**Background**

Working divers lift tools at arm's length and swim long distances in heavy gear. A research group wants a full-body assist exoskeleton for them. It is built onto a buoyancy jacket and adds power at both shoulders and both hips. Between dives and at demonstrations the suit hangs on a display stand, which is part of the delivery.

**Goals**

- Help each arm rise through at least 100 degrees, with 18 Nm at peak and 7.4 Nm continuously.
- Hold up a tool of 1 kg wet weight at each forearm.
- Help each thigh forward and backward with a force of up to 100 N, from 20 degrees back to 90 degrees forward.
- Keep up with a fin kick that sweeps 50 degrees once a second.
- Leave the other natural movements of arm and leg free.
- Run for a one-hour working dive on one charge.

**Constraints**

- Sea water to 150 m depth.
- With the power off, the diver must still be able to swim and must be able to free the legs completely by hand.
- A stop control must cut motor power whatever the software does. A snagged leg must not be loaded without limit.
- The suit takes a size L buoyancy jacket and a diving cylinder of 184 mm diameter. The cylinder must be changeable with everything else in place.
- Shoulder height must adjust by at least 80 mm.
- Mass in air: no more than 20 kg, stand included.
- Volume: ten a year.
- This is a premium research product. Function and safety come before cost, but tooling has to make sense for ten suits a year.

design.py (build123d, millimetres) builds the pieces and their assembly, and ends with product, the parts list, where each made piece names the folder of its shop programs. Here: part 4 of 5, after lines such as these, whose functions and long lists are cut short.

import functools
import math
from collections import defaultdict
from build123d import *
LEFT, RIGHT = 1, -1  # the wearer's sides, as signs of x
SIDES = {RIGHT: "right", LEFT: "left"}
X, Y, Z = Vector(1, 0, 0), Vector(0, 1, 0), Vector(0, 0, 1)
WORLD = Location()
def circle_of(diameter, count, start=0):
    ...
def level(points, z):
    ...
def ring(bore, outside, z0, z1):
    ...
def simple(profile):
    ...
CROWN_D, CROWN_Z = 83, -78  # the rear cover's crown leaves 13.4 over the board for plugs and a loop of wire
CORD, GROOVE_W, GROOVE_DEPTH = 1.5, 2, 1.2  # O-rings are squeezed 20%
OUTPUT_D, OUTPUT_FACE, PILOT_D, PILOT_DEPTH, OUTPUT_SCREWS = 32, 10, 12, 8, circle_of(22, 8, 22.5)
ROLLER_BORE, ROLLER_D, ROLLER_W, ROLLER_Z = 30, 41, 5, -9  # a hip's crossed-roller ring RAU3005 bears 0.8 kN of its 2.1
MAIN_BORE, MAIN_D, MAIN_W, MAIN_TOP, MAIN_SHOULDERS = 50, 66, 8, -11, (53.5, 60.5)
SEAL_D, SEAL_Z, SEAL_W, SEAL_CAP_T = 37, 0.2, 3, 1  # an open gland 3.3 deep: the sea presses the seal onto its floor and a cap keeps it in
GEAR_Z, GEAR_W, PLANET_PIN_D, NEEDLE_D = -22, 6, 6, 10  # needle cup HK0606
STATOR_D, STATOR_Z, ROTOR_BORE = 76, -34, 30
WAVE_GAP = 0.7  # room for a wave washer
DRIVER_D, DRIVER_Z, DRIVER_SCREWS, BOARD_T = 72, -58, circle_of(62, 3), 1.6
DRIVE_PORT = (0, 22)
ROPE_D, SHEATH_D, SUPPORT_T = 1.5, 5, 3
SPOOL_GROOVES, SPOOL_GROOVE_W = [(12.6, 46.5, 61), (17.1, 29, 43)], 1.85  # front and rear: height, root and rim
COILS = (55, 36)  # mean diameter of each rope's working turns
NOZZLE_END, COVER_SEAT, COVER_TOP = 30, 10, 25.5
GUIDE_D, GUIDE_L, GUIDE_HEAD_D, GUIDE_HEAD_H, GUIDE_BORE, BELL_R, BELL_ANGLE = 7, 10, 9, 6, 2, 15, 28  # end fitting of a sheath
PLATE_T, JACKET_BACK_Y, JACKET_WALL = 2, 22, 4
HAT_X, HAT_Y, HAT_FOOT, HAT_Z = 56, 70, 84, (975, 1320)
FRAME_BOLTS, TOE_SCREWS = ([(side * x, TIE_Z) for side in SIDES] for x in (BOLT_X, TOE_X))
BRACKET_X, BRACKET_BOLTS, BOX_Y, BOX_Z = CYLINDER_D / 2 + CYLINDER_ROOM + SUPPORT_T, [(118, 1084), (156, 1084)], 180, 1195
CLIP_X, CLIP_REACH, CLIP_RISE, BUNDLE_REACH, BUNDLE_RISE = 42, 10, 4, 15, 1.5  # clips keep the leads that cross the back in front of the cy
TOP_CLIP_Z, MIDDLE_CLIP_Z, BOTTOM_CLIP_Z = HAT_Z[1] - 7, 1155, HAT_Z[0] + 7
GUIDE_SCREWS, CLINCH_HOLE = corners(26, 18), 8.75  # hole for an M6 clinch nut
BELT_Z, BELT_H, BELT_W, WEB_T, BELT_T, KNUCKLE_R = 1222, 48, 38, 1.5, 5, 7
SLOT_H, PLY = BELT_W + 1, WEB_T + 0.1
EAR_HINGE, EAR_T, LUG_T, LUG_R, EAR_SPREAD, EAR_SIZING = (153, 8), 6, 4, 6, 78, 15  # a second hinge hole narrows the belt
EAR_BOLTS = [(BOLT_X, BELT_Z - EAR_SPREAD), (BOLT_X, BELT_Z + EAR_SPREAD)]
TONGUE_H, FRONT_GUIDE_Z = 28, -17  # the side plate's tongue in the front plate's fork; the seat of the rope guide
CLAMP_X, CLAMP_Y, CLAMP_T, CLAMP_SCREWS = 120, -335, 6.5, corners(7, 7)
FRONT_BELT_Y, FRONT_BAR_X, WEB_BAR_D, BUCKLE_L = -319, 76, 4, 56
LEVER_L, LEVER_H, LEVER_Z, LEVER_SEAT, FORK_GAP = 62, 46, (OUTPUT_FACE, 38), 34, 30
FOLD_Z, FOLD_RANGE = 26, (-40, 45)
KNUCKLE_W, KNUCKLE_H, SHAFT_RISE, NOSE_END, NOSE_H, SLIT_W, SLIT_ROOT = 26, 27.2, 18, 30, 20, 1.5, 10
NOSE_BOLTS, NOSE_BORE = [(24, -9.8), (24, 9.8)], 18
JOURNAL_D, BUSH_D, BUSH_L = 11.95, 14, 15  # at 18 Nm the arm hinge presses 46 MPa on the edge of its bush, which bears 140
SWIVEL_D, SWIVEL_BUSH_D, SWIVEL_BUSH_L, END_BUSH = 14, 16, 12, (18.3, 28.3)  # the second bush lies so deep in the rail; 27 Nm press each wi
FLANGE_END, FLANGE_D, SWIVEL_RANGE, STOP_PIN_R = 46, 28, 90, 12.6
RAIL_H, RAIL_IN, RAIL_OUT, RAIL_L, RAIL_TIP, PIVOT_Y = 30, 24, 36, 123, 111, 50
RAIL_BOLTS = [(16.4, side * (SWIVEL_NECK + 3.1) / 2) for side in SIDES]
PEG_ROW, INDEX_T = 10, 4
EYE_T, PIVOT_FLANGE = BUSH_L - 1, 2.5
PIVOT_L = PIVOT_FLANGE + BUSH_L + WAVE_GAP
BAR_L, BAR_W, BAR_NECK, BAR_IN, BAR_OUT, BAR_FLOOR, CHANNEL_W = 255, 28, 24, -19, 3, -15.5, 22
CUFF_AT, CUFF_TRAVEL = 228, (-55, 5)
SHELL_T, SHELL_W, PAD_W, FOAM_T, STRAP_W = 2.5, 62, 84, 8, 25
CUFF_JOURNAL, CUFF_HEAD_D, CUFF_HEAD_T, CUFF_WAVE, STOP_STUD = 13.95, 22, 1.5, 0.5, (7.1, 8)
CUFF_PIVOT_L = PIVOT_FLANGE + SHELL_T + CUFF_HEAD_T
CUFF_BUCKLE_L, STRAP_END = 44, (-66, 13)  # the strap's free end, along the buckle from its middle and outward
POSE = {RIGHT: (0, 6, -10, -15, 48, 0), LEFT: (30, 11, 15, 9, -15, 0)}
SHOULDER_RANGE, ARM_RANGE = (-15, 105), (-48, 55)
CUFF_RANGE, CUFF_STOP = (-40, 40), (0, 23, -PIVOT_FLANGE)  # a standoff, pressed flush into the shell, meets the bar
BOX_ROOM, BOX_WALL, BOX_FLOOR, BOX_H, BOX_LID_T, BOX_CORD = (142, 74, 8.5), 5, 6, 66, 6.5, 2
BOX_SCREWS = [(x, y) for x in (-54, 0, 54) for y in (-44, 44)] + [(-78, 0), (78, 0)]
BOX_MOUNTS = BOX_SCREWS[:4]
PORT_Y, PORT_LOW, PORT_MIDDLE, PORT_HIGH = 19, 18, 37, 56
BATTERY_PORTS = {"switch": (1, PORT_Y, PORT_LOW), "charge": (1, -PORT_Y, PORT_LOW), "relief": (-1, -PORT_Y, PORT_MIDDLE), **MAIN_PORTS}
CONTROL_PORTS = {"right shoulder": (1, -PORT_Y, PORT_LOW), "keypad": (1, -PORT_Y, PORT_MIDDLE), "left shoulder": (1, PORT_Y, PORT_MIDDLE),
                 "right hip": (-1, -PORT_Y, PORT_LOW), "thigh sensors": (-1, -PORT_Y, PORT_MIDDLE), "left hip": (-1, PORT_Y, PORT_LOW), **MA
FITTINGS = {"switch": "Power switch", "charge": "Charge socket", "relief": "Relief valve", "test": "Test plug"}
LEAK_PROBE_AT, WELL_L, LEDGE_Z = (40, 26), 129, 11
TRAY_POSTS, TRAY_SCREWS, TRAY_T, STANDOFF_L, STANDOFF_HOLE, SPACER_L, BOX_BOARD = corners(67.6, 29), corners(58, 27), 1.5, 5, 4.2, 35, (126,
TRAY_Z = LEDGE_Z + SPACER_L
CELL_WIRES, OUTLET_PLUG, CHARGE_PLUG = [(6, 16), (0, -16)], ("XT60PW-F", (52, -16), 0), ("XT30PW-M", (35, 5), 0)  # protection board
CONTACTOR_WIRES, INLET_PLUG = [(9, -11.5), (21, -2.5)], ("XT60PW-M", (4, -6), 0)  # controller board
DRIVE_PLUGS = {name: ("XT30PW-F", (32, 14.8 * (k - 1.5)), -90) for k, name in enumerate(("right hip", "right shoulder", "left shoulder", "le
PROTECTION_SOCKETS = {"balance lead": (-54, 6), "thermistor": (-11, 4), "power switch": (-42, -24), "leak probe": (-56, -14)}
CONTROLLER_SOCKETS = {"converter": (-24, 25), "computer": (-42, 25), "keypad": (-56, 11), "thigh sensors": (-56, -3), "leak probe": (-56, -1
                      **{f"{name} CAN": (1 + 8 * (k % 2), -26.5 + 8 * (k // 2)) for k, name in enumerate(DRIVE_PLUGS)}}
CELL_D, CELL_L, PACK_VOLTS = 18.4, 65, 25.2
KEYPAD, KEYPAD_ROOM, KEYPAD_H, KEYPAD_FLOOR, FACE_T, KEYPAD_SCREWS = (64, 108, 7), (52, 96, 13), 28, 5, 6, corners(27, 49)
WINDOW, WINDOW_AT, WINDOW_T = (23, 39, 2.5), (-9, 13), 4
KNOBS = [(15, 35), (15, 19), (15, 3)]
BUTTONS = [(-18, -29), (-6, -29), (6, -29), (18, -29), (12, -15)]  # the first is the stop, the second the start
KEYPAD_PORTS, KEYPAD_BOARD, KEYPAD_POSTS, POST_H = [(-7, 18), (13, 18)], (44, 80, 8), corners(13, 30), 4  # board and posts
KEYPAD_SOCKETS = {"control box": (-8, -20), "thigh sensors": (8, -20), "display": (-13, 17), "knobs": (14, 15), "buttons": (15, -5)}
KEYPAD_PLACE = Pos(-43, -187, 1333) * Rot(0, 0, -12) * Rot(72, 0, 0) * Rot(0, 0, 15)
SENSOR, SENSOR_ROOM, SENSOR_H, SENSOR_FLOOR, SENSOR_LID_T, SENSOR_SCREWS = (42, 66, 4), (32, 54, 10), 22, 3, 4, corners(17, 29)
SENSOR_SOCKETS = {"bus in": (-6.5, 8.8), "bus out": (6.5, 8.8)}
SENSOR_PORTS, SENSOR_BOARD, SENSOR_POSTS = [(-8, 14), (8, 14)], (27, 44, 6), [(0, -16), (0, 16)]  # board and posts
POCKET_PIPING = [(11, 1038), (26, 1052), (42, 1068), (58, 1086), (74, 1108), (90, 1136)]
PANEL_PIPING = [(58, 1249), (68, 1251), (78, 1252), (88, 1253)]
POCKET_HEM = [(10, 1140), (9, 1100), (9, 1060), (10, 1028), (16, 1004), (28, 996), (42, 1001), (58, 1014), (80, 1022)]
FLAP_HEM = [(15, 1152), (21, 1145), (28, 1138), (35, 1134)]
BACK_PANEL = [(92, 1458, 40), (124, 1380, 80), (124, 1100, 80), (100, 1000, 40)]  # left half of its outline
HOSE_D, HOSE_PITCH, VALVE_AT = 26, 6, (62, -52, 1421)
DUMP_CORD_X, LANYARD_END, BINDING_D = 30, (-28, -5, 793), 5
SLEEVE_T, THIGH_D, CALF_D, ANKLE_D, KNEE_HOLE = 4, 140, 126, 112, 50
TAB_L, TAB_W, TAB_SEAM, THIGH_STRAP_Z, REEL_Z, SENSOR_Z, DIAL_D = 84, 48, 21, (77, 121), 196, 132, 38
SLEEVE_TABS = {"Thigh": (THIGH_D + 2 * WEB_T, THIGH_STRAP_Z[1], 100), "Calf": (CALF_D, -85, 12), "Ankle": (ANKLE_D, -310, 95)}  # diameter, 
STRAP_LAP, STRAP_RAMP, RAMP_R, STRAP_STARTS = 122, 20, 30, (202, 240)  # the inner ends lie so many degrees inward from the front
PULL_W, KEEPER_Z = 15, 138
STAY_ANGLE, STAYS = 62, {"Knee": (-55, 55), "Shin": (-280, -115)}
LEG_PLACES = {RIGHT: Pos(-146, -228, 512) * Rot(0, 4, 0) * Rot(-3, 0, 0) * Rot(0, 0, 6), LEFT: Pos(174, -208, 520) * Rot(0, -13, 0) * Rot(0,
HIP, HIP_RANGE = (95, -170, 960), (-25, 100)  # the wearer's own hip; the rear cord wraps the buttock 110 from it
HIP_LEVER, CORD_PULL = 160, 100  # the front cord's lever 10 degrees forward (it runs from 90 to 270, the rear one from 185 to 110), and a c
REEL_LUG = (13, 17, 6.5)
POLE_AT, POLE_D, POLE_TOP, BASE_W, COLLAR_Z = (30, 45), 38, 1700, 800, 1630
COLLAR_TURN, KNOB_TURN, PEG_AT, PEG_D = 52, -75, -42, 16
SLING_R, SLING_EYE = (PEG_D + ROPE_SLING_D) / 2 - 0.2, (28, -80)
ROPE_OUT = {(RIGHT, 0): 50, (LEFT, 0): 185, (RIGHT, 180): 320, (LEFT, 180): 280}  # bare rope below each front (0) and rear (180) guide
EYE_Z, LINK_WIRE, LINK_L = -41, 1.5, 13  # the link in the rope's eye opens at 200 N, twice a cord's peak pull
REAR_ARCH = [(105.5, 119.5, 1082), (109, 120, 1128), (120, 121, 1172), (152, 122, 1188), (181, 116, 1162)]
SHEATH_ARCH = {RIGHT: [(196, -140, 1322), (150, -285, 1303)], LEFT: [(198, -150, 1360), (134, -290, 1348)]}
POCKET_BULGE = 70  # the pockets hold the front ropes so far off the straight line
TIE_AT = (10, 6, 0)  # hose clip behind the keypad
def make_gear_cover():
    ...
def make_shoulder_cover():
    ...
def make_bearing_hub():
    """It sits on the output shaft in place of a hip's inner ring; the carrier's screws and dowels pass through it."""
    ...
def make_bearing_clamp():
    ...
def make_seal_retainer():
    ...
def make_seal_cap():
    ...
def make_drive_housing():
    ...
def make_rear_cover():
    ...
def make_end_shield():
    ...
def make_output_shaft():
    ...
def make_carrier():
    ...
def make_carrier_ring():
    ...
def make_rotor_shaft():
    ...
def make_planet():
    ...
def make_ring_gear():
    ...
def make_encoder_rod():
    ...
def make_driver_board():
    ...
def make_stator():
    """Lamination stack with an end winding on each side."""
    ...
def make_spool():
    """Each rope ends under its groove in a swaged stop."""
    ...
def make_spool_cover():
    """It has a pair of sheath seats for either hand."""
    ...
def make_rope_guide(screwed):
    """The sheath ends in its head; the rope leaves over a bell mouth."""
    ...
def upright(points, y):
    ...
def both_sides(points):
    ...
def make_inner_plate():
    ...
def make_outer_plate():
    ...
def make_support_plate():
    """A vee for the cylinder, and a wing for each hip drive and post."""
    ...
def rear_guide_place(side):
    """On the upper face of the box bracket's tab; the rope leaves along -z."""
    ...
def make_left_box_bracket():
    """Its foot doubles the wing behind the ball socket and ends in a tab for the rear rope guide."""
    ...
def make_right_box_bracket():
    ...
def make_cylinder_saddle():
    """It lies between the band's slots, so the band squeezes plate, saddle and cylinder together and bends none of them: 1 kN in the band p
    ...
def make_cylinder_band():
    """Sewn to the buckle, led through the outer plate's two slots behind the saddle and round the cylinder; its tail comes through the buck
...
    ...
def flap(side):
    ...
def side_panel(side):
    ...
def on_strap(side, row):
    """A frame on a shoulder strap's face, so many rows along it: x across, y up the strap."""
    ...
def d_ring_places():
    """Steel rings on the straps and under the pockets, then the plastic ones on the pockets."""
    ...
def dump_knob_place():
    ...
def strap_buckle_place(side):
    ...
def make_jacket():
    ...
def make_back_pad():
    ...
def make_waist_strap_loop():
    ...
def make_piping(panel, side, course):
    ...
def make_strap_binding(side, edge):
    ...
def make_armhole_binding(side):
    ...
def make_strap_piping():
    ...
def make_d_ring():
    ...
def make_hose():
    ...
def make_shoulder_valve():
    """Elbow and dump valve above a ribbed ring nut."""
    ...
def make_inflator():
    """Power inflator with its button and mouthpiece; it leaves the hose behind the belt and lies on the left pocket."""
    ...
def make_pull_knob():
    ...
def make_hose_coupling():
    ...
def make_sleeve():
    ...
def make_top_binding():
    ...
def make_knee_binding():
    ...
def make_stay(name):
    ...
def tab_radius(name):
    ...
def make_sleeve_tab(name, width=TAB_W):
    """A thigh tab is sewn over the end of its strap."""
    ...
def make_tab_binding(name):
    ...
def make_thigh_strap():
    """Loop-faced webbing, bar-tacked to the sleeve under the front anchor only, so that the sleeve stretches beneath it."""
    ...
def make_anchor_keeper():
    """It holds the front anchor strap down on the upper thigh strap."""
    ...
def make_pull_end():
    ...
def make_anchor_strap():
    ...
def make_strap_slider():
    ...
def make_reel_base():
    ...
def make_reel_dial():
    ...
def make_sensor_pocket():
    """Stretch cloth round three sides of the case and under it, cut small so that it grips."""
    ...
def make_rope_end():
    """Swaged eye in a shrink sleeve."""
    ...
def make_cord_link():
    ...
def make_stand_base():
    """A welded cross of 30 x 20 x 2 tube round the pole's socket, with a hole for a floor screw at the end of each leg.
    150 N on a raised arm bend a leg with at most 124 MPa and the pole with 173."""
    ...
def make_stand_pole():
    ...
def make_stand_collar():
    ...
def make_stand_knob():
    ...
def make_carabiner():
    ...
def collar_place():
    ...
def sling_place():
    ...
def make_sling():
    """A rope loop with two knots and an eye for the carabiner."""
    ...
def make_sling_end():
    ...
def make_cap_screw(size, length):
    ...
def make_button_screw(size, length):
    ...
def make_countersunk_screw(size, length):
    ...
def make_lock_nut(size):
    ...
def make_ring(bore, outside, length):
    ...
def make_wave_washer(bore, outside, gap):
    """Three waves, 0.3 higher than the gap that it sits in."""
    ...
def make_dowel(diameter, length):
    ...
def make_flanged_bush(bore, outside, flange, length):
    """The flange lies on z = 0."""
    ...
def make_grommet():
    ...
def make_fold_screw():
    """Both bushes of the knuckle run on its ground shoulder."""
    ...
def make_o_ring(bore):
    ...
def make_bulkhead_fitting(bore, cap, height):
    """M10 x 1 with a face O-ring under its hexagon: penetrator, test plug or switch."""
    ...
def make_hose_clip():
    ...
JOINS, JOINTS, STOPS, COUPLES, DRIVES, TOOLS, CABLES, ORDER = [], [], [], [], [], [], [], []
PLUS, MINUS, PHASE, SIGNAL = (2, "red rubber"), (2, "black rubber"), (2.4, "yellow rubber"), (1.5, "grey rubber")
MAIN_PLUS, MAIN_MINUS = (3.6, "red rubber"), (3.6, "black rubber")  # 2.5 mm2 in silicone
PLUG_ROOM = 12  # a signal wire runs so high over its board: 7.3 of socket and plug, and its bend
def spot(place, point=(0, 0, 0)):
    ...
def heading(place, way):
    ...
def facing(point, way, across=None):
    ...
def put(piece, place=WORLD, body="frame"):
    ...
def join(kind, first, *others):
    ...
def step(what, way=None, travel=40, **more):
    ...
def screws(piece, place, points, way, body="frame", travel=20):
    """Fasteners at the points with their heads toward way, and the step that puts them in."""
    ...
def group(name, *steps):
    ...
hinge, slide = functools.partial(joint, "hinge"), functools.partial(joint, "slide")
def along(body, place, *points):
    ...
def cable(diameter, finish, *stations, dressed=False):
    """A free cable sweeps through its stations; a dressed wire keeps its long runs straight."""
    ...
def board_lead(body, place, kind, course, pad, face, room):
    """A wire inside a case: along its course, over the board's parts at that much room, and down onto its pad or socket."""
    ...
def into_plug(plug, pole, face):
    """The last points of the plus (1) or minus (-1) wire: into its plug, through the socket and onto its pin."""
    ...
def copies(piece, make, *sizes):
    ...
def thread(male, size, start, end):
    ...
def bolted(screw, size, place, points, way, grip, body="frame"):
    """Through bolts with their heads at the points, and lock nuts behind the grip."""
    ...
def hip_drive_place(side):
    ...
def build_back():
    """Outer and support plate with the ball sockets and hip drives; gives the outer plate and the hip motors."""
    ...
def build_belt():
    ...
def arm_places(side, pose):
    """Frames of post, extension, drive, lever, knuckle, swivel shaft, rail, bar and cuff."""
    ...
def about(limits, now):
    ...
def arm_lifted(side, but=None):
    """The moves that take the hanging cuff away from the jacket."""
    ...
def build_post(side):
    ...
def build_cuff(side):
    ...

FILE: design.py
def build_arm(side):
    hand, (_, _, fold, swivel, swing, _) = SIDES[side], POSE[side]
    lever, knuckle, shaft, rail, bar, cuff = arm_places(side, POSE[side])[3:]
    b_lever, b_knuckle, b_rail, b_bar, b_slider = (f"{hand} {link}" for link in ("lever", "knuckle", "rail", "arm bar", "cuff slider"))
    up, outward, normal = heading(knuckle, Z), heading(shaft, X), heading(bar, Z)

    fork, block = put("Lever", lever, b_lever), put("Knuckle", knuckle, b_knuckle)
    bushes = [put("Fold bush", knuckle * facing(way * KNUCKLE_H / 2, way), b_knuckle) for way in (Z, -Z)]
    fold_spring = put("Wave washer M6", knuckle * Pos(0, 0, KNUCKLE_H / 2 + 1.1), b_lever)
    axle = put("Swivel shaft", shaft * facing((0, 0, 0), X, Z), b_knuckle)
    join("press", block, *bushes)
    join("clamp", block, axle)  # slips at about 8 Nm, which spares the stops of swivel and arm hinge
    elbow = group(f"{hand} knuckle", step(block), step(bushes[0], up), step(bushes[1], -up), step(axle, outward), *bolted("Screw M3x25", 3, shaft, level(NOSE_BOLTS, NOSE_H / 2), Z, NOSE_H, b_knuckle))
    hinge(f"{hand} fold", b_lever, b_knuckle, knuckle, -side * Z, range=about(FOLD_RANGE, fold), after=arm_lifted(side, "fold"), holds_by=[fold_spring, bushes[0]])
    STOPS.extend({"joint": f"{hand} fold", "at": end, "between": [block, fork]} for end in about(FOLD_RANGE, fold))

    beam, liner = put("Rail", rail, b_rail), put("Swivel bush", rail * facing((0, 0, 0), -X), b_rail)
    end_bush = put("End bush", rail * facing((END_BUSH[0], 0, 0), X), b_rail)
    pin = put("Dowel 3x10", rail * facing((-4.5, 0, -side * STOP_PIN_R), X), b_rail)
    swivel_spring = put("Wave washer 17", shaft * facing((FLANGE_END, 0, 0), X), b_knuckle)
    seat, pivot = rail * facing((RAIL_OUT, PIVOT_Y, 0), X, Z), rail * facing((RAIL_IN, PIVOT_Y, 0), -X)
    index, pegs = put("Index plate", seat, b_rail), [put("Dowel 3x10", seat * Pos(x, 0, -6), b_rail) for x in (-PEG_ROW, PEG_ROW)]
    join("press", beam, end_bush, liner, pin)
    join("press", index, *pegs)
    hinge(f"{hand} swivel", b_knuckle, b_rail, rail, -side * X, range=about((-SWIVEL_RANGE, SWIVEL_RANGE), swivel), after=arm_lifted(side, "swivel"), holds_by=[swivel_spring, liner])

    link, eye = put("Arm bar", bar, b_bar), put("Journal bush", bar, b_bar)
    arm_spring = put("Wave washer 12", pivot * Pos(0, 0, PIVOT_L - WAVE_GAP), b_rail)
    join("press", link, eye)
    hinge(f"{hand} arm", b_rail, b_bar, bar, -side * Z, range=about(ARM_RANGE, swing), after=arm_lifted(side, "arm"), holds_by=[arm_spring, link])

    carriage = bar * Pos(CUFF_AT, 0, 0)
    under = carriage * facing((0, 0, BAR_IN), -Z)
    slider, cuff_spring = put("Cuff slider", carriage, b_slider), put("Wave washer 14", under * Pos(0, 0, PIVOT_FLANGE - CUFF_WAVE), b_slider)
    shell, cuff_steps = build_cuff(side)
    slide(f"{hand} cuff setting", b_bar, b_slider, carriage, X, range=list(CUFF_TRAVEL), holds_by=[slider, link])
    hinge(f"{hand} cuff pivot", b_slider, f"{hand} cuff", cuff, range=list(CUFF_RANGE), after=arm_lifted(side), holds_by=[cuff_spring, shell])

    stud = put("Cuff stop", cuff * Pos(CUFF_STOP) * Pos(0, 0, -SHELL_T), f"{hand} cuff")
    join("press", shell, stud)
    arm = group(f"{hand} arm bar", step(link), step(eye, normal), step(slider, normal), step(put("Thrust washer", under, b_slider), -normal), step(cuff_spring, -normal),
                step(group(f"{hand} cuff shell", step(shell), step(stud, -normal)), -normal), step(put("Cuff pivot", under, b_slider), -normal),
                screws("Countersunk screw M6x35", under, [(0, 0, CUFF_PIVOT_L)], Z, b_slider, 45), screws("Lock nut M6", carriage, [(0, 0, BAR_OUT - 5)], Z, b_slider))
    outer = group(f"{hand} rail", step(beam), step(end_bush, -outward), step(liner, -outward), step(pin, -outward),
                  step(put("Rail stop", rail * facing((14, RAIL_TIP, 0), -Y), b_rail), -outward), screws("Button screw M4x20", rail, [(14, RAIL_L, 0)], Y, b_rail, 25),
                  step(group(f"{hand} index", step(index), step(pegs, -outward)), outward), step(put("Arm pivot", pivot, b_rail), -outward),
                  screws("Screw M6x25", seat, [(0, 0, INDEX_T)], Z, b_rail, 30), step(arm, -outward), step(arm_spring, -outward),
                  step(put("Large washer M6", pivot * Pos(0, 0, PIVOT_L), b_rail), -outward), screws("Button screw M6x10", pivot, [(0, 0, PIVOT_L + 1.6)], Z, b_rail))
    return [step(fork, heading(lever, Z)), screws("Screw M3x30", lever, level(OUTPUT_SCREWS, LEVER_SEAT), Z, b_lever, 35)], [
        step(elbow, heading(lever, X)), step(fold_spring, heading(lever, Z), 15), *bolted("Fold screw", 5, lever, [(LEVER_L, side * LEVER_H / 2, FOLD_Z)], side * Y, LEVER_H, b_lever),
        step(swivel_spring, outward), step(outer, outward), *bolted("Screw M3x35", 3, rail, level(RAIL_BOLTS, -side * RAIL_H / 2), -side * Z, RAIL_H, b_rail), *cuff_steps]


def box_place(side):
    return facing((side * BRACKET_X, BOX_Y, BOX_Z), side * X, Z)


def box_port(side, name):
    end, y, z = {**BATTERY_PORTS, **CONTROL_PORTS}[name]
    return box_place(side) * facing((end * (BOX_ROOM[0] / 2 + BOX_WALL), y, z), end * X)


def build_box(side):
    """The battery box on the right, the control box on the left. Each board faces the open top, and is plugged before the lid goes on."""
    place, out, name = box_place(side), side * X, "Battery" if side == RIGHT else "Control"
    ports, sockets = (BATTERY_PORTS, PROTECTION_SOCKETS) if side == RIGHT else (CONTROL_PORTS, CONTROLLER_SOCKETS)
    on = lambda piece, z=0, x=0, y=0: put(piece, place * Pos(x, y, z))
    box, tray, wall, board_z = on(f"{name} box"), on("Tray", TRAY_Z), BOX_ROOM[0] / 2, TRAY_Z + STANDOFF_L
    face = board_z + BOARD_T
    lead = functools.partial(board_lead, "frame", place, face=face, room=PLUG_ROOM)

    def plugged(kind, course, over, plug, pole):
        cable(*kind, *along("frame", place, *course, *level(over, face + 9), *into_plug(plug, pole, face)))

    def from_port(port, lane=0):
        end, y, z = ports[port]
        return [(end * wall, y, z), *[(end * 67.5, y + lane / 2, z + 4), (end * 67, y + lane, board_z)] * (z < board_z)]

    def from_below(beneath, half_width, z=36):
        x, hand = beneath[0], math.copysign(1, beneath[1])
        return [(x, hand * half_width, z), (x, hand * 34.3, z + 6), (x, hand * 34.5, board_z - 3), (x, hand * 34.5, face + 3)]

    standoffs = [on("Standoff", TRAY_Z, *at) for at in TRAY_SCREWS]
    join("press", tray, *standoffs)
    deck = [step(tray), step(standoffs, -out), step(on("Protection board" if side == RIGHT else "Controller board", board_z), out), screws("Button screw M3x6", place, level(TRAY_SCREWS, face), Z)]
    if side == RIGHT:
        bed, pack, cushion_pad = on("Pack pad", BOX_FLOOR), on("Battery pack", BOX_FLOOR + 1.7), on("Pack pad", TRAY_Z - 2)
        probe = put("Leak probe", place * facing((-wall, 0, PORT_LOW), X, Y))
        join("glue", bed, box, pack)
        join("glue", cushion_pad, tray)
        deck.append(step(cushion_pad, -out))
        inside = [step(bed, out, 70), step(pack, out, 70)]
        for kind, pad in zip((MAIN_PLUS, MAIN_MINUS, SIGNAL, SIGNAL), CELL_WIRES + [sockets["balance lead"], sockets["thermistor"]]):
            lead(kind, from_below((0.8 * pad[0] - 10, pad[1]), CELL_L / 2), pad, room=PLUG_ROOM - (kind != SIGNAL))
        lead(SIGNAL, from_port("switch"), sockets["power switch"])
        for kind, pole in ((PLUS, 1), (MINUS, -1)):
            lead(SIGNAL, [(3 - wall, 2 * pole, PORT_LOW + 4), (-67, 2 * pole, board_z)], (sockets["leak probe"][0], sockets["leak probe"][1] + pole))
            plugged(kind, from_port("charge", 24 + pole), [(62, 24 + pole), (48, 33 + pole), (39 - pole, 34 + pole)], CHARGE_PLUG, pole)
        plugged(MAIN_PLUS, from_port("plus"), [(62, 23), (52, 22)], OUTLET_PLUG, 1)
        plugged(MAIN_MINUS, from_port("minus"), [(56, -22), (34, -12), (26, 10), (38, 28), (52, 27)], OUTLET_PLUG, -1)
    else:
        units, contactor = [on("Computer", BOX_FLOOR, -28), on("Converter", BOX_FLOOR, 12)], put("Contactor", place * facing((41, 0, TRAY_Z), -Z, X))
        probe, inside = on("Leak probe", BOX_FLOOR, *LEAK_PROBE_AT), [step(units, out, 70)]
        join("glue", box, *units)  # on thermal adhesive film: their 8 W go through the floor into the water
        join("glue", tray, contactor)
        deck.append(step(contactor, -out))
        for unit, beneath, half_width, z in (("computer", sockets["computer"], 30, 26), ("converter", (6, 1), 29, 14), ("leak probe", LEAK_PROBE_AT, 30, BOX_FLOOR + 2)):
            for pole in (-1, 1):
                lead(SIGNAL, from_below((beneath[0] + 2 * pole, beneath[1]), half_width, z), (sockets[unit][0] + pole, sockets[unit][1]))
        for kind, x, pad in zip((MAIN_PLUS, MAIN_PLUS, SIGNAL), (41, 49, 33), CONTACTOR_WIRES + [sockets["contactor coil"]]):
            lead(kind, from_below((x, -1), 22), pad, room=PLUG_ROOM - (kind != SIGNAL))
        for drive, plug in DRIVE_PLUGS.items():
            (end, y, _), plug_y = ports[drive], plug[1][1]
            lead(SIGNAL, from_port(drive, -y / 4), sockets[f"{drive} CAN"])
            for kind, pole in ((PLUS, 1), (MINUS, -1)):
                over = [(63, plug_y - pole)] if end > 0 else [(-58, y + pole), (-20, y / 2 + pole), (52, y / 2 + pole), (64 + pole, 0.8 * plug_y)]
                plugged(kind, from_port(drive, (plug_y - y) * (end > 0) - 1.2 * end * pole), over, plug, pole)
        for port in ("keypad", "thigh sensors"):
            lead(SIGNAL, from_port(port, -3), sockets[port])
        plugged(MAIN_PLUS, from_port("plus"), [(56, 20), (36, 26), (18, 30)], INLET_PLUG, 1)
        plugged(MAIN_MINUS, from_port("minus"), [(56, -14), (44, 14), (28, 32), (10, 34)], INLET_PLUG, -1)
    join("glue", probe, box)
    fittings = [screws(FITTINGS.get(port, "Alloy penetrator"), box_port(side, port), [(0, 0, 0)], Z) for port in ports]
    lid = group(f"{name} lid", step(on("Box lid", BOX_H)), step(on("Box seal", BOX_H + 0.4 * BOX_CORD), -out))
    whole = group(f"{name} box", step(box), *fittings, step(probe, out, 70), *inside, screws("Spacer", place, level(TRAY_POSTS, LEDGE_Z), Z, travel=70),
                  step(group(f"{name} tray", *deck), out, 70), screws("Screw M3x40", place, level(TRAY_POSTS, TRAY_Z + TRAY_T), Z, travel=70),
                  step(lid, out), screws("Screw M4x16", place, level(BOX_SCREWS, BOX_H + BOX_LID_T), Z))
    return [step(whole, Y, 120), screws("Button screw M4x12", place, level(BOX_MOUNTS, -SUPPORT_T), -Z)]


def keypad_port(number):
    x, z = KEYPAD_PORTS[number]
    return KEYPAD_PLACE * facing((x, -KEYPAD[1] / 2, z), -Y)


def build_keypad():
    place, out = KEYPAD_PLACE, heading(KEYPAD_PLACE, Z)
    front, board_top = place * Pos(0, 0, KEYPAD_H), KEYPAD_FLOOR + POST_H + BOARD_T
    case, face = put("Keypad case", place * Rot(0, 0, 180)), put("Keypad face", front)
    window, display = put("Window", front * Pos(*WINDOW_AT, FACE_T - WINDOW_T + 0.5)), put("Display", front * Pos(*WINDOW_AT, -3))
    join("glue", face, window, display)
    steps = [step(face), step(window, out), step(display, -out), screws("Stop button", front, level(BUTTONS[:1], FACE_T), Z), screws("Button", front, level(BUTTONS[1:], FACE_T), Z)]
    for k, (x, y) in enumerate(KNOBS, 1):
        body, seat = f"knob {k}", front * Pos(x, y)
        unit = [put("Encoder body", seat), put("Encoder shaft", seat * Pos(0, 0, -2), body)]
        hinge(body, "frame", body, seat, holds_by=unit)
        steps += [step(unit, -out), step(put("Knob", seat * Pos(0, 0, FACE_T + 0.6), body), out), screws("Set screw M3x4", seat, [(5.98, 0, FACE_T + 4.6)], X, body)]
    terminals = {"display": level([WINDOW_AT], KEYPAD_H - 3), "knobs": level(KNOBS, KEYPAD_H - 8),
                 "buttons": [(x + pole, y, KEYPAD_H + FACE_T - 10) for x, y in BUTTONS for pole in (-1.5, 1.5)],
                 **{name: [(x, 5 - KEYPAD[1] / 2, z)] for name, (x, z) in zip(("control box", "thigh sensors"), KEYPAD_PORTS)}}
    for name, points in terminals.items():
        for point in points:
            board_lead("frame", place, SIGNAL, [point], KEYPAD_SOCKETS[name], board_top, 6.5)
    group("keypad", step(case), step(put("Keypad board", place * Pos(0, 0, board_top - BOARD_T)), out), screws("Screw M2.5x4", place, level(KEYPAD_POSTS, board_top), Z),
          *(screws("Penetrator", keypad_port(k), [(0, 0, 0)], Z) for k in (0, 1)),
          step(group("keypad face", *steps, step(put("Keypad seal", front * Pos(0, 0, 0.4 * CORD)), -out)), out), screws("Button screw M3x12", front, level(KEYPAD_SCREWS, FACE_T), Z))
    return case


def build_sensor(name, place, body):
    out, board_top = heading(place, Z), SENSOR_FLOOR + POST_H + BOARD_T
    on = lambda piece, z=0: put(piece, place * Pos(0, 0, z), body)
    case = on("Sensor case")
    group(name, step(case), step(on("Sensor board", board_top - BOARD_T), out), screws("Screw M2.5x4", place, level(SENSOR_POSTS, board_top), Z, body),
          screws("Penetrator", place, upright(SENSOR_PORTS, SENSOR[1] / 2), Y, body), step(on("Sensor seal", SENSOR_H + 0.4 * CORD), out),
          step(on("Sensor lid", SENSOR_H), out), screws("Screw M2.5x6", place, level(SENSOR_SCREWS, SENSOR_H + SENSOR_LID_T - 2.5), Z, body))
    for (x, z), socket in zip(SENSOR_PORTS, SENSOR_SOCKETS.values()):
        board_lead(body, place, SIGNAL, [(x, SENSOR[1] / 2 - 5, z)], socket, board_top, 6.5)
    return case


def build_jacket():
    """The bought jacket with everything that comes on it."""
    steel, plastic = d_ring_places()
    parts = [put("Jacket"), put("Hose"), put("Shoulder valve", Pos(VALVE_AT)), put("Inflator")]
    parts += [put("Waist strap loop"), put("Dump knob", dump_knob_place())]
    parts += [put("D-ring", place) for place in steel] + [put("Pocket ring", place) for place in plastic]
    parts += [put("Strap piping", on_strap(side, row)) for side, row in ((RIGHT, 3.9), (RIGHT, 4.8), (LEFT, 5))]
    for side, hand in SIDES.items():
        parts += [put(f"{hand.title()} {trim}") for trim in ("pocket piping", "panel piping", "pocket hem", "flap hem", "armhole binding", "inner binding", "outer binding")]
        parts.append(put("Strap buckle", strap_buckle_place(side)))
    return parts


def on_sleeve(side, degrees, z, radius):
    """A frame on a sleeve, so many degrees outward from its front: y up, z out."""
    return LEG_PLACES[side] * Rot(0, 0, side * degrees) * facing((0, -radius, z), -Y, X)


def reel_place(side, degrees):
    return on_sleeve(side, degrees, REEL_Z, THIGH_D / 2 + 2 * WEB_T + PLY * bool(degrees))


def sensor_place(side):
    return on_sleeve(side, 82, SENSOR_Z, THIGH_D / 2 + WEB_T)


def front_guide_place(side):
    return Pos(side * CLAMP_X, CLAMP_Y, BELT_Z + FRONT_GUIDE_Z)


def front_run(side, flexion):
    """From the front guide's mouth to its reel, with the thigh so many degrees forward."""
    hip = Vector(side * HIP[0], *HIP[1:])
    lug = spot(reel_place(side, 0), (0, *REEL_LUG[1:]))
    return (hip + (lug - hip).rotate(Axis.X, -flexion) - spot(front_guide_place(side), (0, 0, -GUIDE_L))).length

def build_leg(side, motor):
    hand, leg = SIDES[side], LEG_PLACES[side]
    body = f"{hand} thigh"
    hinge(f"{hand} hip", "frame", body, Pos(side * HIP[0], *HIP[1:]), -X, range=list(HIP_RANGE), slack=True)
    # The cords' levers change with the angle. The idle cord runs slack, as it must to leave the leg free: by 31 at most from -20 to 65 degrees and 56 at 100,
    # which the controller winds in ahead of each stroke from the thigh sensor's angle. The mean ratio is taken
    stroke = front_run(side, HIP_RANGE[0]) - front_run(side, HIP_RANGE[1])
    gain = round(math.degrees(stroke / (COILS[0] / 2)) / (HIP_RANGE[1] - HIP_RANGE[0]), 1)
    COUPLES.insert(0, {"follows": f"{hand} spool", "drive": f"{hand} hip", "ratio": side * gain, "cable": True})
    # With 30% lost in the sheath, the peak pull asks 4.2 Nm of the full spool, which is rated at 7.4.
    DRIVES.append({"joint": f"{hand} hip", "by": motor, "rated": 6.6, "peak": CORD_PULL * HIP_LEVER / 1000, "speed": 200, "brake": False})

    wound = lambda z, degrees, sense=side: leg * Pos(0, 0, z) * Rot(0, 0, -side * degrees) * Rot(0, 90 - 90 * sense, 0)
    sleeve, straps = put("Sleeve", leg, body), [put("Thigh strap", wound(z, start), body) for z, start in zip(THIGH_STRAP_Z, STRAP_STARTS)]
    tabs = [put(f"{name} {part}", wound(z, degrees, -side), body) for name, (_, z, degrees) in SLEEVE_TABS.items() for part in ("tab", "binding")]
    lower = SLEEVE_TABS["Thigh"][2] + STRAP_STARTS[0] - STRAP_STARTS[1]
    hooks = put("Hook tab", wound(THIGH_STRAP_Z[0], lower, -side), body)
    tip = on_sleeve(side, 27 - lower, THIGH_STRAP_Z[0], tab_radius("Thigh") + 2.5 + WEB_T / 2)
    pull, hold_down = put("Pull end", tip * Rot(0, 0, -side * 20) * Rot(-90, 0, 0), body), put("Anchor keeper", wound(KEEPER_Z, 0, -side), body)
    trim = [put("Top binding", leg, body), put("Knee binding", leg, body), *(put(f"{name} stay", leg * Rot(0, 0, turn), body) for name in STAYS for turn in (0, -2 * STAY_ANGLE))]
    join("sew", sleeve, *straps)
    join("sew", straps[1], tabs[0], hold_down)
    join("sew", hooks, straps[0], pull)
    steps = [step([sleeve, *tabs[2:], *trim]), step(straps, in_place="wound"), step(tabs[:2], heading(leg, radial(-side, SLEEVE_TABS["Thigh"][2]))),
             step(hooks, heading(leg, radial(-side, lower))), step(pull, heading(tip, Z))]
    # There is no clutch: a dead drive drags about 25 N on the cords until the diver pulls the dials to free them.
    for face, degrees in (("front", 0), ("rear", 180)):
        reel, dial = reel_place(side, degrees), f"{hand} {face} dial"
        anchor, unit = put("Anchor strap", reel * Pos(0, -28, -WEB_T / 2) * Rot(-90, 0, 0), body), [put("Reel base", reel, body), put("Reel dial", reel, dial)]
        keeper = put("Strap slider", reel * Pos(0, -76, 1.7), body)
        join("sew", anchor, straps[1], unit[0], keeper)
        hinge(dial, body, dial, reel, holds_by=unit)
        steps += [step(piece, heading(reel, Z)) for piece in (anchor, keeper, unit)]
    tail = put("Loose tail", reel * Pos(0, -96, WEB_T / 2) * Rot(-100, 0, 0), body)
    join("sew", anchor, tail)
    steps += [step(hold_down, in_place="wound"), step(tail, heading(reel, Z))]
    place = sensor_place(side)
    pouch, case = put("Sensor pocket", place, body), build_sensor(f"{hand} sensor", place, body)
    join("sew", pouch, straps[1])
    join("rests", case, pouch)  # the stretch pocket grips the case in any attitude
    return step(group(f"{hand} leg", *steps, step(pouch, heading(place, Z)), step(f"@{hand} sensor", heading(place, Y), 70)), -Y)


def build_stand(jacket):
    foot, top = Pos(*POLE_AT), collar_place()
    base, pole, collar, knob = put("Stand base", foot), put("Stand pole", foot), put("Stand collar", top), put("Stand knob", top * Rot(0, 0, KNOB_TURN) * Rot(0, 90, 0))
    sling, hook = put("Sling", sling_place()), put("Carabiner", sling_place() * Pos(*SLING_EYE) * Pos(0, -9.2) * Rot(0, 90, 0))
    frayed = put("Sling end", sling_place() * facing((SLING_R + 8, -46, 0), Vector(0.45, 1, 0)))
    join("clamp", collar, pole)
    join("linked", sling, collar, jacket, hook)
    return step([base, pole]), [step([collar, knob], Z, 100), step(hook, Z), step([sling, frayed], in_place="tied")]


def leaving(body, port, straight=28):
    return along(body, port, (0, 0, -5), (0, 0, 15), (0, 0, straight))


def build_ropes(side):
    """Both pull lines of one leg: spool, sheathed rope, guide, end fitting, weak link, cord, lace reel."""
    hand, drive = SIDES[side], hip_drive_place(side)
    thigh, spool, flip = f"{hand} thigh", f"{hand} spool", lambda *points: [("frame", Vector(side * x, y, z)) for x, y, z in points]
    ends, links = [], []
    front = flip((148, 115, 1088), (152, 116, 1125), (170, 80, 1180), (204, -10, 1280), *SHEATH_ARCH[side], (CLAMP_X, CLAMP_Y, BELT_Z + 30)), front_guide_place(side)
    rear = flip(*REAR_ARCH), rear_guide_place(side)
    for degrees, sense, (groove, root, _), coil, (arch, guide) in zip((0, 180), (1, -1), SPOOL_GROOVES, COILS, (front, rear)):
        sheath = [*along("frame", drive, *((sense * coil / 2, -side * rise, groove) for rise in (NOZZLE_END - 6, NOZZLE_END + 2))), *arch,
                  *along("frame", guide, (0, 0, 16 if degrees else 33), (0, 0, 8), (0, 0, 1))]
        cable(SHEATH_D, "black plastic", *sheath)  # bonded into the spool cover and the guide
        turn = circle_of(root + ROPE_D + 0.2, 12)
        wrap = along(spool, drive, (*turn[0], groove)) + along("frame", drive, *((x, sense * side * y, groove) for x, y in turn[degrees // 30 + 1:][::-1]), (sense * coil / 2, -side * 8, groove))
        reel, mouth = reel_place(side, degrees), spot(guide, (0, 0, 3 - GUIDE_L))
        way = (spot(reel, (0, 20, 7 if degrees else POCKET_BULGE)) - mouth).normalized()
        fitting = facing(mouth + way * (ROPE_OUT[side, degrees] + 3), -way, Y.cross(way))
        ends.append(put("Rope end", fitting))
        links.append(put("Cord link", fitting * facing((0, 0, EYE_Z), X, Y)))
        join("linked", links[-1], ends[-1])
        knot = spot(fitting, (1.7, 0, EYE_Z - LINK_L))
        legs = [[("frame", knot), ("frame", knot + (lug - knot).normalized() * 10), (body, lug)] for body, lug in along(thigh, reel, *both_sides([REEL_LUG]))]
        cable(ROPE_D, "stainless steel", *wrap, *sheath, ("frame", mouth), ("frame", mouth + way * 8),
              *along("frame", fitting, (0, 0, 6), (0, 0, 0), (0, 0, -28), (0, 0, -31), (2.2, 2.4, EYE_Z)), *legs[0])
        for leg in legs + [along("frame", Pos(knot), (0, 0, 0), (-9, -4, -28), (-13, -5, -65))]:
            cable(2, "white fabric", *leg)
    return [step(ends, in_place="threaded"), step(links, in_place="opened")]


def lay_cables():
    world = lambda *points: [("frame", Vector(p)) for p in points]
    lead, thin = functools.partial(cable, 6, "black rubber"), functools.partial(cable, 5, "black rubber")
    drive_port = lambda place: place * facing((*DRIVE_PORT, CROWN_Z), -Z)
    control = lambda name: leaving("frame", box_port(LEFT, name))
    sensor = lambda side, k: leaving(f"{SIDES[side]} thigh", sensor_place(side) * facing(upright(SENSOR_PORTS, SENSOR[1] / 2)[k], Y), 50)
    clipped = lambda y, z: [(x, HAT_Y + y, z) for x in (-CLIP_X - 9, -CLIP_X, CLIP_X, CLIP_X + 9)]  # across the back, from right to left
    top, bottom = ([clipped(BUNDLE_RISE + y, at + z) for y, z in circle_of(6.9, 3)] for at in (TOP_CLIP_Z + BUNDLE_REACH, BOTTOM_CLIP_Z - BUNDLE_REACH))
    for pole, seat, before, after in (("plus", top[0], [(-140, 180, 1324), (-104, 128, 1326), (-76, 90, 1328)], [(76, 90, 1328), (112, 126, 1328), (146, 153, 1320)]),
                                      ("minus", top[2], [(-148, 150, 1318), (-116, 118, 1322), (-78, 82, 1324)], [(78, 82, 1321), (108, 130, 1316), (136, 180, 1322)])):
        lead(*leaving("frame", box_port(RIGHT, pole)), *world(*before, *seat, *after), *control(pole)[::-1])
    across = [(-190, 128, 1352), (-140, 118, 1335), (-80, 80, 1333), *top[1], (78, 82, 1336), (106, 135, 1340), (113, 185, 1328)]
    for side, course in ((RIGHT, across), (LEFT, [(160, 160, 1350)])):
        body, drive = f"{SIDES[side]} extension", arm_places(side, POSE[side])[2]
        arch = [(-16, 46, -120), (-34, 66, -76), (-36, 70, -10), (-22, 66, 8), (-6, 66, 8), (6, 66, 8), (40, 68, 6), (72, 46, -14), (70, 0, -60)]
        lead(*leaving(body, drive_port(drive * Pos(0, 0, -MAIN_W)), 22), *along(body, drive, *((side * x, y, z) for x, y, z in arch)), *world(*course), *control(f"{SIDES[side]} shoulder")[::-1])
    lead(*leaving("frame", drive_port(hip_drive_place(LEFT)), 20), *world((132, -6, 975), (145, 50, 950), (125, 150, 985)), *control("left hip")[::-1])
    lead(*leaving("frame", drive_port(hip_drive_place(RIGHT)), 20), *world((-143, -8, 1030), (-136, 12, 970), (-85, 60, 964), *bottom[1], (80, 86, 966), (112, 140, 966), (119, 190, 1010)),
         *control("right hip")[::-1])
    thin(*control("thigh sensors"), *world((138, 188, 1000), (116, 132, 956), (80, 84, 958), *bottom[2][::-1], (-110, 96, 958), (-185, 120, 990), (-214, 62, 1120), (-200, -60, 1170),
                                           (-204, -105, 1080), (-200, -140, 930)), *sensor(RIGHT, 0)[::-1])
    waist = MIDDLE_CLIP_Z + CLIP_REACH
    thin(*sensor(RIGHT, 1), *world((-180, -185, 800), (-196, -125, 950), (-200, -92, 1080), (-186, -40, 1160), (-100, 38, waist), (-66, 71, waist), *clipped(CLIP_RISE, waist),
                                   (66, 71, waist), (100, 38, waist), (186, -40, 1160), (204, -100, 1080), (210, -150, 930)), *sensor(LEFT, 1)[::-1])
    thin(*sensor(LEFT, 0), *world((222, -215, 900), (214, -235, 1080), (170, -300, 1150), (84, -358, 1146), (60, -360, 1180), (46, -328, 1197), (30, -302, 1203), (12, -298, 1250)), *leaving("frame", keypad_port(1), 22)[::-1])
    thin(*leaving("frame", keypad_port(0), 22), *world((-45, -215, 1215), (40, -150, 1200), (125, -120, 1285), (180, -100, 1304), (190, 20, 1300), (184, 150, 1326), (152, 197, 1334)), *control("keypad")[::-1])
    # The jacket's own low-pressure hose, dump cords and lanyard hang loose.
    coupling, knob, eye = facing((205, -250, 885), Vector(-0.4, 0, 1)), Pos(-124, -120, 965), Pos(LANYARD_END)
    cable(7, "black rubber", *world((86, -335, 1180), (70, -350, 1165), (120, -350, 1110), (200, -295, 1010), (236, -255, 900), (222, -250, 868)), *along("frame", coupling, (0, 0, 0)))
    cable(2, "black fabric", *world((-146, -120, 1020)), *along("frame", knob, (0, 0, 0)))
    cable(2, "black fabric", *world(*(spot(on_strap(RIGHT, row / 2), (DUMP_CORD_X, 0, 2)) for row in range(3, 9))), *along("frame", dump_knob_place(), (0, 0, 20), (0, 0, 0)))
    cable(ROPE_D, "black fabric", *world((*LANYARD_END[:2], BACK_PANEL[-1][1])), *along("frame", eye, (0, 0, 0), (0, 0, -31)))
    return [step([put("Hose coupling", coupling), put("Pull knob", knob)], -Z), step(put("Rope end", eye), in_place="threaded")]


def build_suit():
    outer, motors = build_back()
    jacket, keypad = build_jacket(), build_keypad()
    steps, arms = [step("@back")], []
    for side in SIDES:
        steps += build_post(side)
        lever, rest = build_arm(side)
        steps += lever
        arms += rest
    inner, pad, face = put("Inner plate"), put("Back pad"), JACKET_BACK_Y - JACKET_WALL - PLATE_T
    join("glue", pad, inner)  # self-adhesive hook-and-loop tape, which peels off for the bolts
    ties = [put("Hose clip", KEYPAD_PLACE * Pos(TIE_AT))]
    join("glue", ties[0], keypad)
    join("clamp", ties[0], jacket[1])
    steps += [step(jacket, -Y, 100), step(inner, path=[[0, -100, 0], [0, 0, -400]]), screws("Button screw M5x16", WORLD, upright(FRAME_BOLTS, face), -Y),
              *(step(put("Waist ear", Pos(0, 0, BELT_Z) * Rot(0, 90 - 90 * side, 0)), side * X, 120) for side in SIDES),
              *bolted("Button screw M5x25", 5, WORLD, upright(both_sides(EAR_BOLTS), face), -Y, JACKET_WALL + 2 * PLATE_T + EAR_T),
              step(pad, path=[[0, -100, 0], [0, 0, -400]]), *build_belt(), *arms, *build_box(RIGHT), *build_box(LEFT),
              step(ties, heading(KEYPAD_PLACE, Z)), step("@keypad", heading(KEYPAD_PLACE, Z))]
    suit, (stand, hanging) = group("suit", *steps), build_stand(jacket[0])
    legs = [build_leg(side, motors[side]) for side in SIDES]
    ORDER.extend([stand, step(suit, Z, 800), *hanging, *legs, *build_ropes(RIGHT), *build_ropes(LEFT), *lay_cables()])


ALUMINIUM, SHEET, STAINLESS, GEAR_STEEL = "aluminium 6061-T6", "aluminium 5052-H32", "stainless steel 316", "alloy steel 42CrMo4"
CLEAR_ANODISED, BLACK_ANODISED, GREY_ANODISED = "anodised aluminium", "#2b2b2f anodised aluminium", "#4c4c50 anodised aluminium"
CLOTH, WEBBING, PIPING, BLACK_PLASTIC, GREY_PLASTIC = "#1c1c1f fabric", "#29292c fabric", "#c8202c fabric", "#222225 plastic", "#36373c plastic"
MOTOR = "frameless brushless motor 76 x 21, 24 V 200 W, 0.94 Nm rated, 2.4 Nm peak, with thermistor"
ROLLER_RING = "crossed-roller bearing RAU3005, 30 x 41 x 5"
SHOULDER_RING = "crossed-roller bearing RA5008, 50 x 66 x 8"
JACKET = "buoyancy jacket, size L, with bladder, hose, inflator and dump valves"
SLEEVE = "long stretch neoprene knee sleeve for thighs to 560, with open patella and two hook-and-loop straps"
BOUND_TAB = "sew-on hook tab 84 x 48 with bound edge"
REEL = "ratcheting lace reel 38 mm, pull to release, on a sew-on base"
ENCODER, STAND = "sealed rotary encoder with detents, M7 bush with panel O-ring, 3.3 V, 20 bar", "display stand with 38 mm pole and cross foot 800 wide, drilled for four M8 floor screws"
PENETRATOR = "cable penetrator M10 x 1 with face O-ring and compression gland for 4.5 to 6.5 mm, 300 m"
BULKHEAD_THREAD, BUTTON_THREAD = [thread(True, 10, (0, 0, 0), (0, 0, -5))], [thread(True, 8, (0, 0, 0), (0, 0, -10))]
# Every stainless thread in aluminium is set in PTFE jointing compound, which also fills the gaps under rear covers and retainers
A4 = {"material": STAINLESS, "finish": "stainless steel"}

if __name__ == "__main__":
    build_suit()
    assembly = Compound(children=[
        *copies("Drive housing", make_drive_housing),  # Drive housing
        *copies("Gear cover", make_gear_cover),  # Gear cover
        *copies("Shoulder cover", make_shoulder_cover),  # Shoulder cover
        *copies("Bearing hub", make_bearing_hub),  # Bearing hub
        *copies("Bearing clamp", make_bearing_clamp),  # Bearing clamp
        *copies("Rear cover", make_rear_cover),  # Rear cover
        *copies("Seal retainer", make_seal_retainer),  # Seal retainer
        *copies("Seal cap", make_seal_cap),  # Seal cap
        *copies("End shield", make_end_shield),  # End shield
        *copies("Output shaft", make_output_shaft),  # Output shaft
        *copies("Carrier", make_carrier),  # Carrier
        *copies("Carrier ring", make_carrier_ring),  # Carrier ring
        *copies("Rotor shaft", make_rotor_shaft),  # Rotor shaft
        *copies("Planet", make_planet),  # Planet
        *copies("Ring gear", make_ring_gear),  # Ring gear
        *copies("Encoder rod", make_encoder_rod),  # Encoder rod
        *copies("Driver board", make_driver_board),  # Driver board
        *copies("Stator", make_stator),  # Stator
        *copies("Rotor", make_ring, ROTOR_BORE, 44, 13),  # Rotor
        *copies("Rotor bearing outer ring", make_ring, 13, 19, 5),  # Rotor bearing outer ring
        *copies("Rotor bearing inner ring", make_ring, 10, 12.9, 5),  # Rotor bearing inner ring
        *copies("Output bearing outer ring", make_ring, 35.1, ROLLER_D, ROLLER_W),  # Output bearing outer ring
        *copies("Output bearing inner ring", make_ring, ROLLER_BORE, 35, ROLLER_W),  # Output bearing inner ring
        *copies("Shoulder bearing outer ring", make_ring, 57.1, MAIN_D, MAIN_W),  # Shoulder bearing outer ring
        *copies("Shoulder bearing inner ring", make_ring, MAIN_BORE, 57, MAIN_W),  # Shoulder bearing inner ring
        *copies("Needle bearing", make_ring, PLANET_PIN_D + 0.04, NEEDLE_D + 0.03, GEAR_W),  # Needle bearing
        *copies("Rotor magnet", make_ring, 8, 15, 3),  # Rotor magnet
        *copies("Output magnet", make_ring, 0, 3, 2),  # Output magnet
        *copies("Bearing spring", make_wave_washer, 15.5, 18.7, WAVE_GAP),  # Bearing spring
        *copies("Grommet", make_grommet),  # Grommet
        *copies("Dowel 6x12", make_dowel, 6, 12),  # Dowel 6x12
        *copies("Dowel 3x8", make_dowel, 3, 8),  # Dowel 3x8
        *copies("Dowel 3x10", make_dowel, 3, 10),  # Dowel 3x10
        *copies("Dowel 3x16", make_dowel, 3, 16),  # Dowel 3x16
        *copies("Shaft seal", make_ring, OUTPUT_D - 0.04, SEAL_D, SEAL_W),  # Shaft seal
        *copies("Penetrator", make_bulkhead_fitting, 6, 11, 15),  # Penetrator
        *copies("Alloy penetrator", make_bulkhead_fitting, 6, 11, 15),  # Alloy penetrator
        *copies("Spool", make_spool),  # Spool
        *copies("Spool cover", make_spool_cover),  # Spool cover
        *copies("Rear guide", make_rope_guide, True),  # Rear guide
        *copies("Front guide", make_rope_guide, False),  # Front guide
        *copies("Rope end", make_rope_end),  # Rope end
        *copies("Cord link", make_cord_link),  # Cord link
        *copies("Inner plate", make_inner_plate),  # Inner plate
        *copies("Outer plate", make_outer_plate),  # Outer plate
        *copies("Support plate", make_support_plate),  # Support plate
        *copies("Left box bracket", make_left_box_bracket),  # Left box bracket
        *copies("Right box bracket", make_right_box_bracket),  # Right box bracket
        *copies("Cylinder saddle", make_cylinder_saddle),  # Cylinder saddle
        *copies("Cylinder band", make_cylinder_band),  # Cylinder band
        *copies("Cam buckle", make_cam_buckle),  # Cam buckle
        *copies("Waist ear", make_waist_ear),  # Waist ear
        *copies("Left side plate", make_left_side_plate),  # Left side plate
        *copies("Right side plate", make_right_side_plate),  # Right side plate
        *copies("Left front plate", make_left_front_plate),  # Left front plate
        *copies("Right front plate", make_right_front_plate),  # Right front plate
        *copies("Sheath clamp", make_sheath_clamp),  # Sheath clamp
        *copies("Clamp screw", make_tapping_screw),  # Clamp screw
        *copies("Side belt", make_side_belt),  # Side belt
        *copies("Belt keeper", make_belt_keeper),  # Belt keeper
        *copies("Front belt", make_front_belt),  # Front belt
        *copies("Adjusting belt", make_adjusting_belt),  # Adjusting belt
        *copies("Belt slider", make_belt_slider),  # Belt slider
        *copies("Belt buckle", make_buckle, BUCKLE_L, 46),  # Belt buckle
        *copies("Ball socket", make_ball_socket),  # Ball socket
        *copies("Ball clamp", make_ball_clamp),  # Ball clamp
        *copies("Ball stud", make_ball_stud),  # Ball stud
        *copies("Post foot", make_post_foot),  # Post foot
        *copies("Post", make_post),  # Post
        *copies("Post guide", make_post_guide),  # Post guide
        *copies("Extension pad", make_extension_pad),  # Extension pad
        *copies("Clinch nut M6", simple, [(6, -0.9), (CLINCH_HOLE, -0.9), (CLINCH_HOLE, 0), (11, 0), (11, 4), (6, 4)]),  # Clinch nut M6
        *copies("Pad collar", make_pad_collar),  # Pad collar
        *copies("Lever stop", make_lever_stop),  # Lever stop
        *copies("Lead clip", make_lead_clip, 6.2, CLIP_REACH, CLIP_RISE),  # Lead clip
        *copies("Bundle clip", make_lead_clip, 13, BUNDLE_REACH, BUNDLE_RISE),  # Bundle clip
        *copies("Lever", make_lever),  # Lever
        *copies("Knuckle", make_knuckle),  # Knuckle
        *copies("Fold bush", make_flanged_bush, 6.06, 8.03, 12, 10),  # Fold bush
        *copies("Fold screw", make_fold_screw),  # Fold screw
        *copies("Wave washer M6", make_wave_washer, 6.4, 12, 0.5),  # Wave washer M6
        *copies("Swivel shaft", make_swivel_shaft),  # Swivel shaft
        *copies("Journal bush", make_flanged_bush, 12.02, BUSH_D + 0.03, 20, BUSH_L),  # Journal bush
        *copies("Swivel bush", make_flanged_bush, SWIVEL_D + 0.02, SWIVEL_BUSH_D + 0.03, 22, SWIVEL_BUSH_L),  # Swivel bush
        *copies("End bush", make_ring, SWIVEL_D + 0.02, SWIVEL_BUSH_D + 0.03, END_BUSH[1] - END_BUSH[0]),  # End bush
        *copies("Wave washer 12", make_wave_washer, 12.4, 18, WAVE_GAP),  # Wave washer 12
        *copies("Wave washer 14", make_wave_washer, 14.4, 21, CUFF_WAVE),  # Wave washer 14
        *copies("Wave washer 17", make_wave_washer, 17.1, 21.5, WAVE_GAP),  # Wave washer 17
        *copies("Rail", make_rail),  # Rail
        *copies("Rail stop", make_rail_stop),  # Rail stop
        *copies("Index plate", make_index_plate),  # Index plate
        *copies("Arm pivot", make_arm_pivot),  # Arm pivot
        *copies("Large washer M6", make_ring, 6.4, 18, 1.6),  # Large washer M6
        *copies("Arm bar", make_arm_bar),  # Arm bar
        *copies("Cuff slider", make_cuff_slider),  # Cuff slider
        *copies("Cuff pivot", make_cuff_pivot),  # Cuff pivot
        *copies("Thrust washer", make_ring, 14.2, 24, PIVOT_FLANGE - CUFF_WAVE),  # Thrust washer
        *copies("Cuff shell", make_cuff_shell),  # Cuff shell
        *copies("Cuff stop", make_ring, 4, *STOP_STUD),  # Cuff stop
        *copies("Cuff pad", make_cuff_pad),  # Cuff pad
        *copies("Cuff strap", make_cuff_strap),  # Cuff strap
        *copies("Cuff buckle", make_buckle, CUFF_BUCKLE_L, 33),  # Cuff buckle
        *copies("Long tail", make_long_tail),  # Long tail
        *copies("Short tail", make_short_tail),  # Short tail
        *copies("Loose tail", make_loose_tail),  # Loose tail
        *copies("Buckle loop", make_buckle_loop),  # Buckle loop
        *copies("Snap hook", make_snap_hook),  # Snap hook
        *copies("Battery box", make_battery_box),  # Battery box
        *copies("Control box", make_control_box),  # Control box
        *copies("Box lid", make_box_lid),  # Box lid
        *copies("Box seal", make_face_seal, BOX_ROOM, BOX_CORD),  # Box seal
        *copies("Tray", make_tray),  # Tray
        *copies("Standoff", make_standoff),  # Standoff
        *copies("Spacer", make_ring, 3.2, 5, SPACER_L),  # Spacer
        *copies("Protection board", make_protection_board),  # Protection board
        *copies("Controller board", make_controller_board),  # Controller board
        *copies("Battery pack", make_battery_pack),  # Battery pack
        *copies("Pack pad", make_block, 100, 44, 2),  # Pack pad
        *copies("Leak probe", make_block, 20, 8, 3),  # Leak probe
        *copies("Computer", make_block, 48, 60, 28),  # Computer
        *copies("Converter", make_block, 26, 58, 14),  # Converter
        *copies("Contactor", make_block, 28, 44, 34),  # Contactor
        *copies("Power switch", make_bulkhead_fitting, 0, 15, 20),  # Power switch
        *copies("Charge socket", make_bulkhead_fitting, 0, 14, 22),  # Charge socket
        *copies("Test plug", make_bulkhead_fitting, 0, 12, 14),  # Test plug
        *copies("Relief valve", make_bulkhead_fitting, 0, 14, 16),  # Relief valve
        *copies("Keypad case", make_keypad_case),  # Keypad case
        *copies("Keypad face", make_keypad_face),  # Keypad face
        *copies("Keypad seal", make_face_seal, KEYPAD_ROOM, CORD),  # Keypad seal
        *copies("Keypad board", make_keypad_board),  # Keypad board
        *copies("Window", make_window),  # Window
        *copies("Display", make_block, 22, 40, 3),  # Display
        *copies("Button", make_button),  # Button
        *copies("Stop button", make_button),  # Stop button
        *copies("Encoder body", make_encoder_body),  # Encoder body
        *copies("Encoder shaft", make_ring, 0, 3.96, 16),  # Encoder shaft
        *copies("Knob", make_knob),  # Knob
        *copies("Set screw M3x4", simple, ring(0, 3, -4, 0)),  # Set screw M3x4
        *copies("Hose clip", make_hose_clip),  # Hose clip
        *copies("Sensor case", make_sensor_case),  # Sensor case
        *copies("Sensor lid", make_sensor_lid),  # Sensor lid
        *copies("Sensor seal", make_face_seal, SENSOR_ROOM, CORD),  # Sensor seal
        *copies("Sensor board", make_sensor_board),  # Sensor board
        *copies("Sensor pocket", make_sensor_pocket),  # Sensor pocket
        *copies("Thigh strap", make_thigh_strap),  # Thigh strap
        *copies("Hook tab", make_sleeve_tab, "Thigh", BELT_W),  # Hook tab
        *copies("Pull end", make_pull_end),  # Pull end
        *copies("Anchor strap", make_anchor_strap),  # Anchor strap
        *copies("Anchor keeper", make_anchor_keeper),  # Anchor keeper
        *copies("Strap slider", make_strap_slider),  # Strap slider
        *copies("Reel base", make_reel_base),  # Reel base
        *copies("Reel dial", make_reel_dial),  # Reel dial
        *copies("Sleeve", make_sleeve),  # Sleeve
        *copies("Thigh tab", make_sleeve_tab, "Thigh"),  # Thigh tab
        *copies("Calf tab", make_sleeve_tab, "Calf"),  # Calf tab
        *copies("Ankle tab", make_sleeve_tab, "Ankle"),  # Ankle tab
        *copies("Thigh binding", make_tab_binding, "Thigh"),  # Thigh binding
        *copies("Calf binding", make_tab_binding, "Calf"),  # Calf binding
        *copies("Ankle binding", make_tab_binding, "Ankle"),  # Ankle binding
        *copies("Top binding", make_top_binding),  # Top binding
        *copies("Knee binding", make_knee_binding),  # Knee binding
        *copies("Knee stay", make_stay, "Knee"),  # Knee stay
        *copies("Shin stay", make_stay, "Shin"),  # Shin stay
        *copies("Jacket", make_jacket),  # Jacket
        *copies("Hose", make_hose),  # Hose
        *copies("Shoulder valve", make_shoulder_valve),  # Shoulder valve
        *copies("Inflator", make_inflator),  # Inflator
        *copies("Waist strap loop", make_waist_strap_loop),  # Waist strap loop
        *copies("Dump knob", make_pull_knob),  # Dump knob
        *copies("D-ring", make_d_ring),  # D-ring
        *copies("Pocket ring", make_d_ring),  # Pocket ring
        *copies("Strap buckle", make_buckle, BUCKLE_L, 46),  # Strap buckle
        *copies("Strap piping", make_strap_piping),  # Strap piping
        *copies("Left pocket piping", make_piping, pocket, LEFT, POCKET_PIPING),  # Left pocket piping
        *copies("Right pocket piping", make_piping, pocket, RIGHT, POCKET_PIPING),  # Right pocket piping
        *copies("Left panel piping", make_piping, side_panel, LEFT, PANEL_PIPING),  # Left panel piping
        *copies("Right panel piping", make_piping, side_panel, RIGHT, PANEL_PIPING),  # Right panel piping
        *copies("Left pocket hem", make_piping, pocket, LEFT, POCKET_HEM),  # Left pocket hem
        *copies("Right pocket hem", make_piping, pocket, RIGHT, POCKET_HEM),  # Right pocket hem
        *copies("Left flap hem", make_piping, flap, LEFT, FLAP_HEM),  # Left flap hem
        *copies("Right flap hem", make_piping, flap, RIGHT, FLAP_HEM),  # Right flap hem
        *copies("Left armhole binding", make_armhole_binding, LEFT),  # Left armhole binding
        *copies("Right armhole binding", make_armhole_binding, RIGHT),  # Right armhole binding
        *copies("Left inner binding", make_strap_binding, LEFT, RIGHT),  # Left inner binding
        *copies("Right inner binding", make_strap_binding, RIGHT, LEFT),  # Right inner binding

        *copies("Left outer binding", make_strap_binding, LEFT, LEFT),  # Left outer binding
        *copies("Right outer binding", make_strap_binding, RIGHT, RIGHT),  # Right outer binding
        *copies("Back pad", make_back_pad),  # Back pad
        *copies("Hose coupling", make_hose_coupling),  # Hose coupling
        *copies("Pull knob", make_pull_knob),  # Pull knob
        *copies("Stand base", make_stand_base),  # Stand base
        *copies("Stand pole", make_stand_pole),  # Stand pole
        *copies("Stand collar", make_stand_collar),  # Stand collar
        *copies("Stand knob", make_stand_knob),  # Stand knob
        *copies("Sling", make_sling),  # Sling
        *copies("Sling end", make_sling_end),  # Sling end
        *copies("Carabiner", make_carabiner),  # Carabiner
        *copies("Button screw M2.5x8", make_button_screw, 2.5, 8),  # Button screw M2.5x8
        *copies("Button screw M3x6", make_button_screw, 3, 6),  # Button screw M3x6
        *copies("Button screw M3x12", make_button_screw, 3, 12),  # Button screw M3x12
        *copies("Button screw M4x8", make_button_screw, 4, 8),  # Button screw M4x8
        *copies("Button screw M4x12", make_button_screw, 4, 12),  # Button screw M4x12
        *copies("Button screw M4x20", make_button_screw, 4, 20),  # Button screw M4x20
        *copies("Button screw M5x12", make_button_screw, 5, 12),  # Button screw M5x12
        *copies("Button screw M5x16", make_button_screw, 5, 16),  # Button screw M5x16
        *copies("Button screw M5x25", make_button_screw, 5, 25),  # Button screw M5x25
        *copies("Button screw M6x10", make_button_screw, 6, 10),  # Button screw M6x10
        *copies("Button screw M6x12", make_button_screw, 6, 12),  # Button screw M6x12
        *copies("Button screw M6x20", make_button_screw, 6, 20),  # Button screw M6x20
        *copies("Countersunk screw M6x35", make_countersunk_screw, 6, 35),  # Countersunk screw M6x35
        *copies("Lock nut M3", make_lock_nut, 3),  # Lock nut M3
        *copies("Lock nut M4", make_lock_nut, 4),  # Lock nut M4
        *copies("Lock nut M5", make_lock_nut, 5),  # Lock nut M5
        *copies("Lock nut M6", make_lock_nut, 6),  # Lock nut M6
        *copies("O-ring 38x1.5", make_o_ring, 38),  # O-ring 38x1.5
        *copies("O-ring 79x1.5", make_o_ring, 79),  # O-ring 79x1.5
        *copies("Screw M2.5x4", make_cap_screw, 2.5, 4),  # Screw M2.5x4
        *copies("Screw M2.5x6", make_cap_screw, 2.5, 6),  # Screw M2.5x6
        *copies("Screw M3x8", make_cap_screw, 3, 8),  # Screw M3x8
        *copies("Screw M3x10", make_cap_screw, 3, 10),  # Screw M3x10
        *copies("Screw M3x16", make_cap_screw, 3, 16),  # Screw M3x16
        *copies("Screw M3x25", make_cap_screw, 3, 25),  # Screw M3x25
        *copies("Screw M3x30", make_cap_screw, 3, 30),  # Screw M3x30
        *copies("Screw M3x35", make_cap_screw, 3, 35),  # Screw M3x35
        *copies("Screw M3x40", make_cap_screw, 3, 40),  # Screw M3x40
        *copies("Screw M4x8", make_cap_screw, 4, 8),  # Screw M4x8
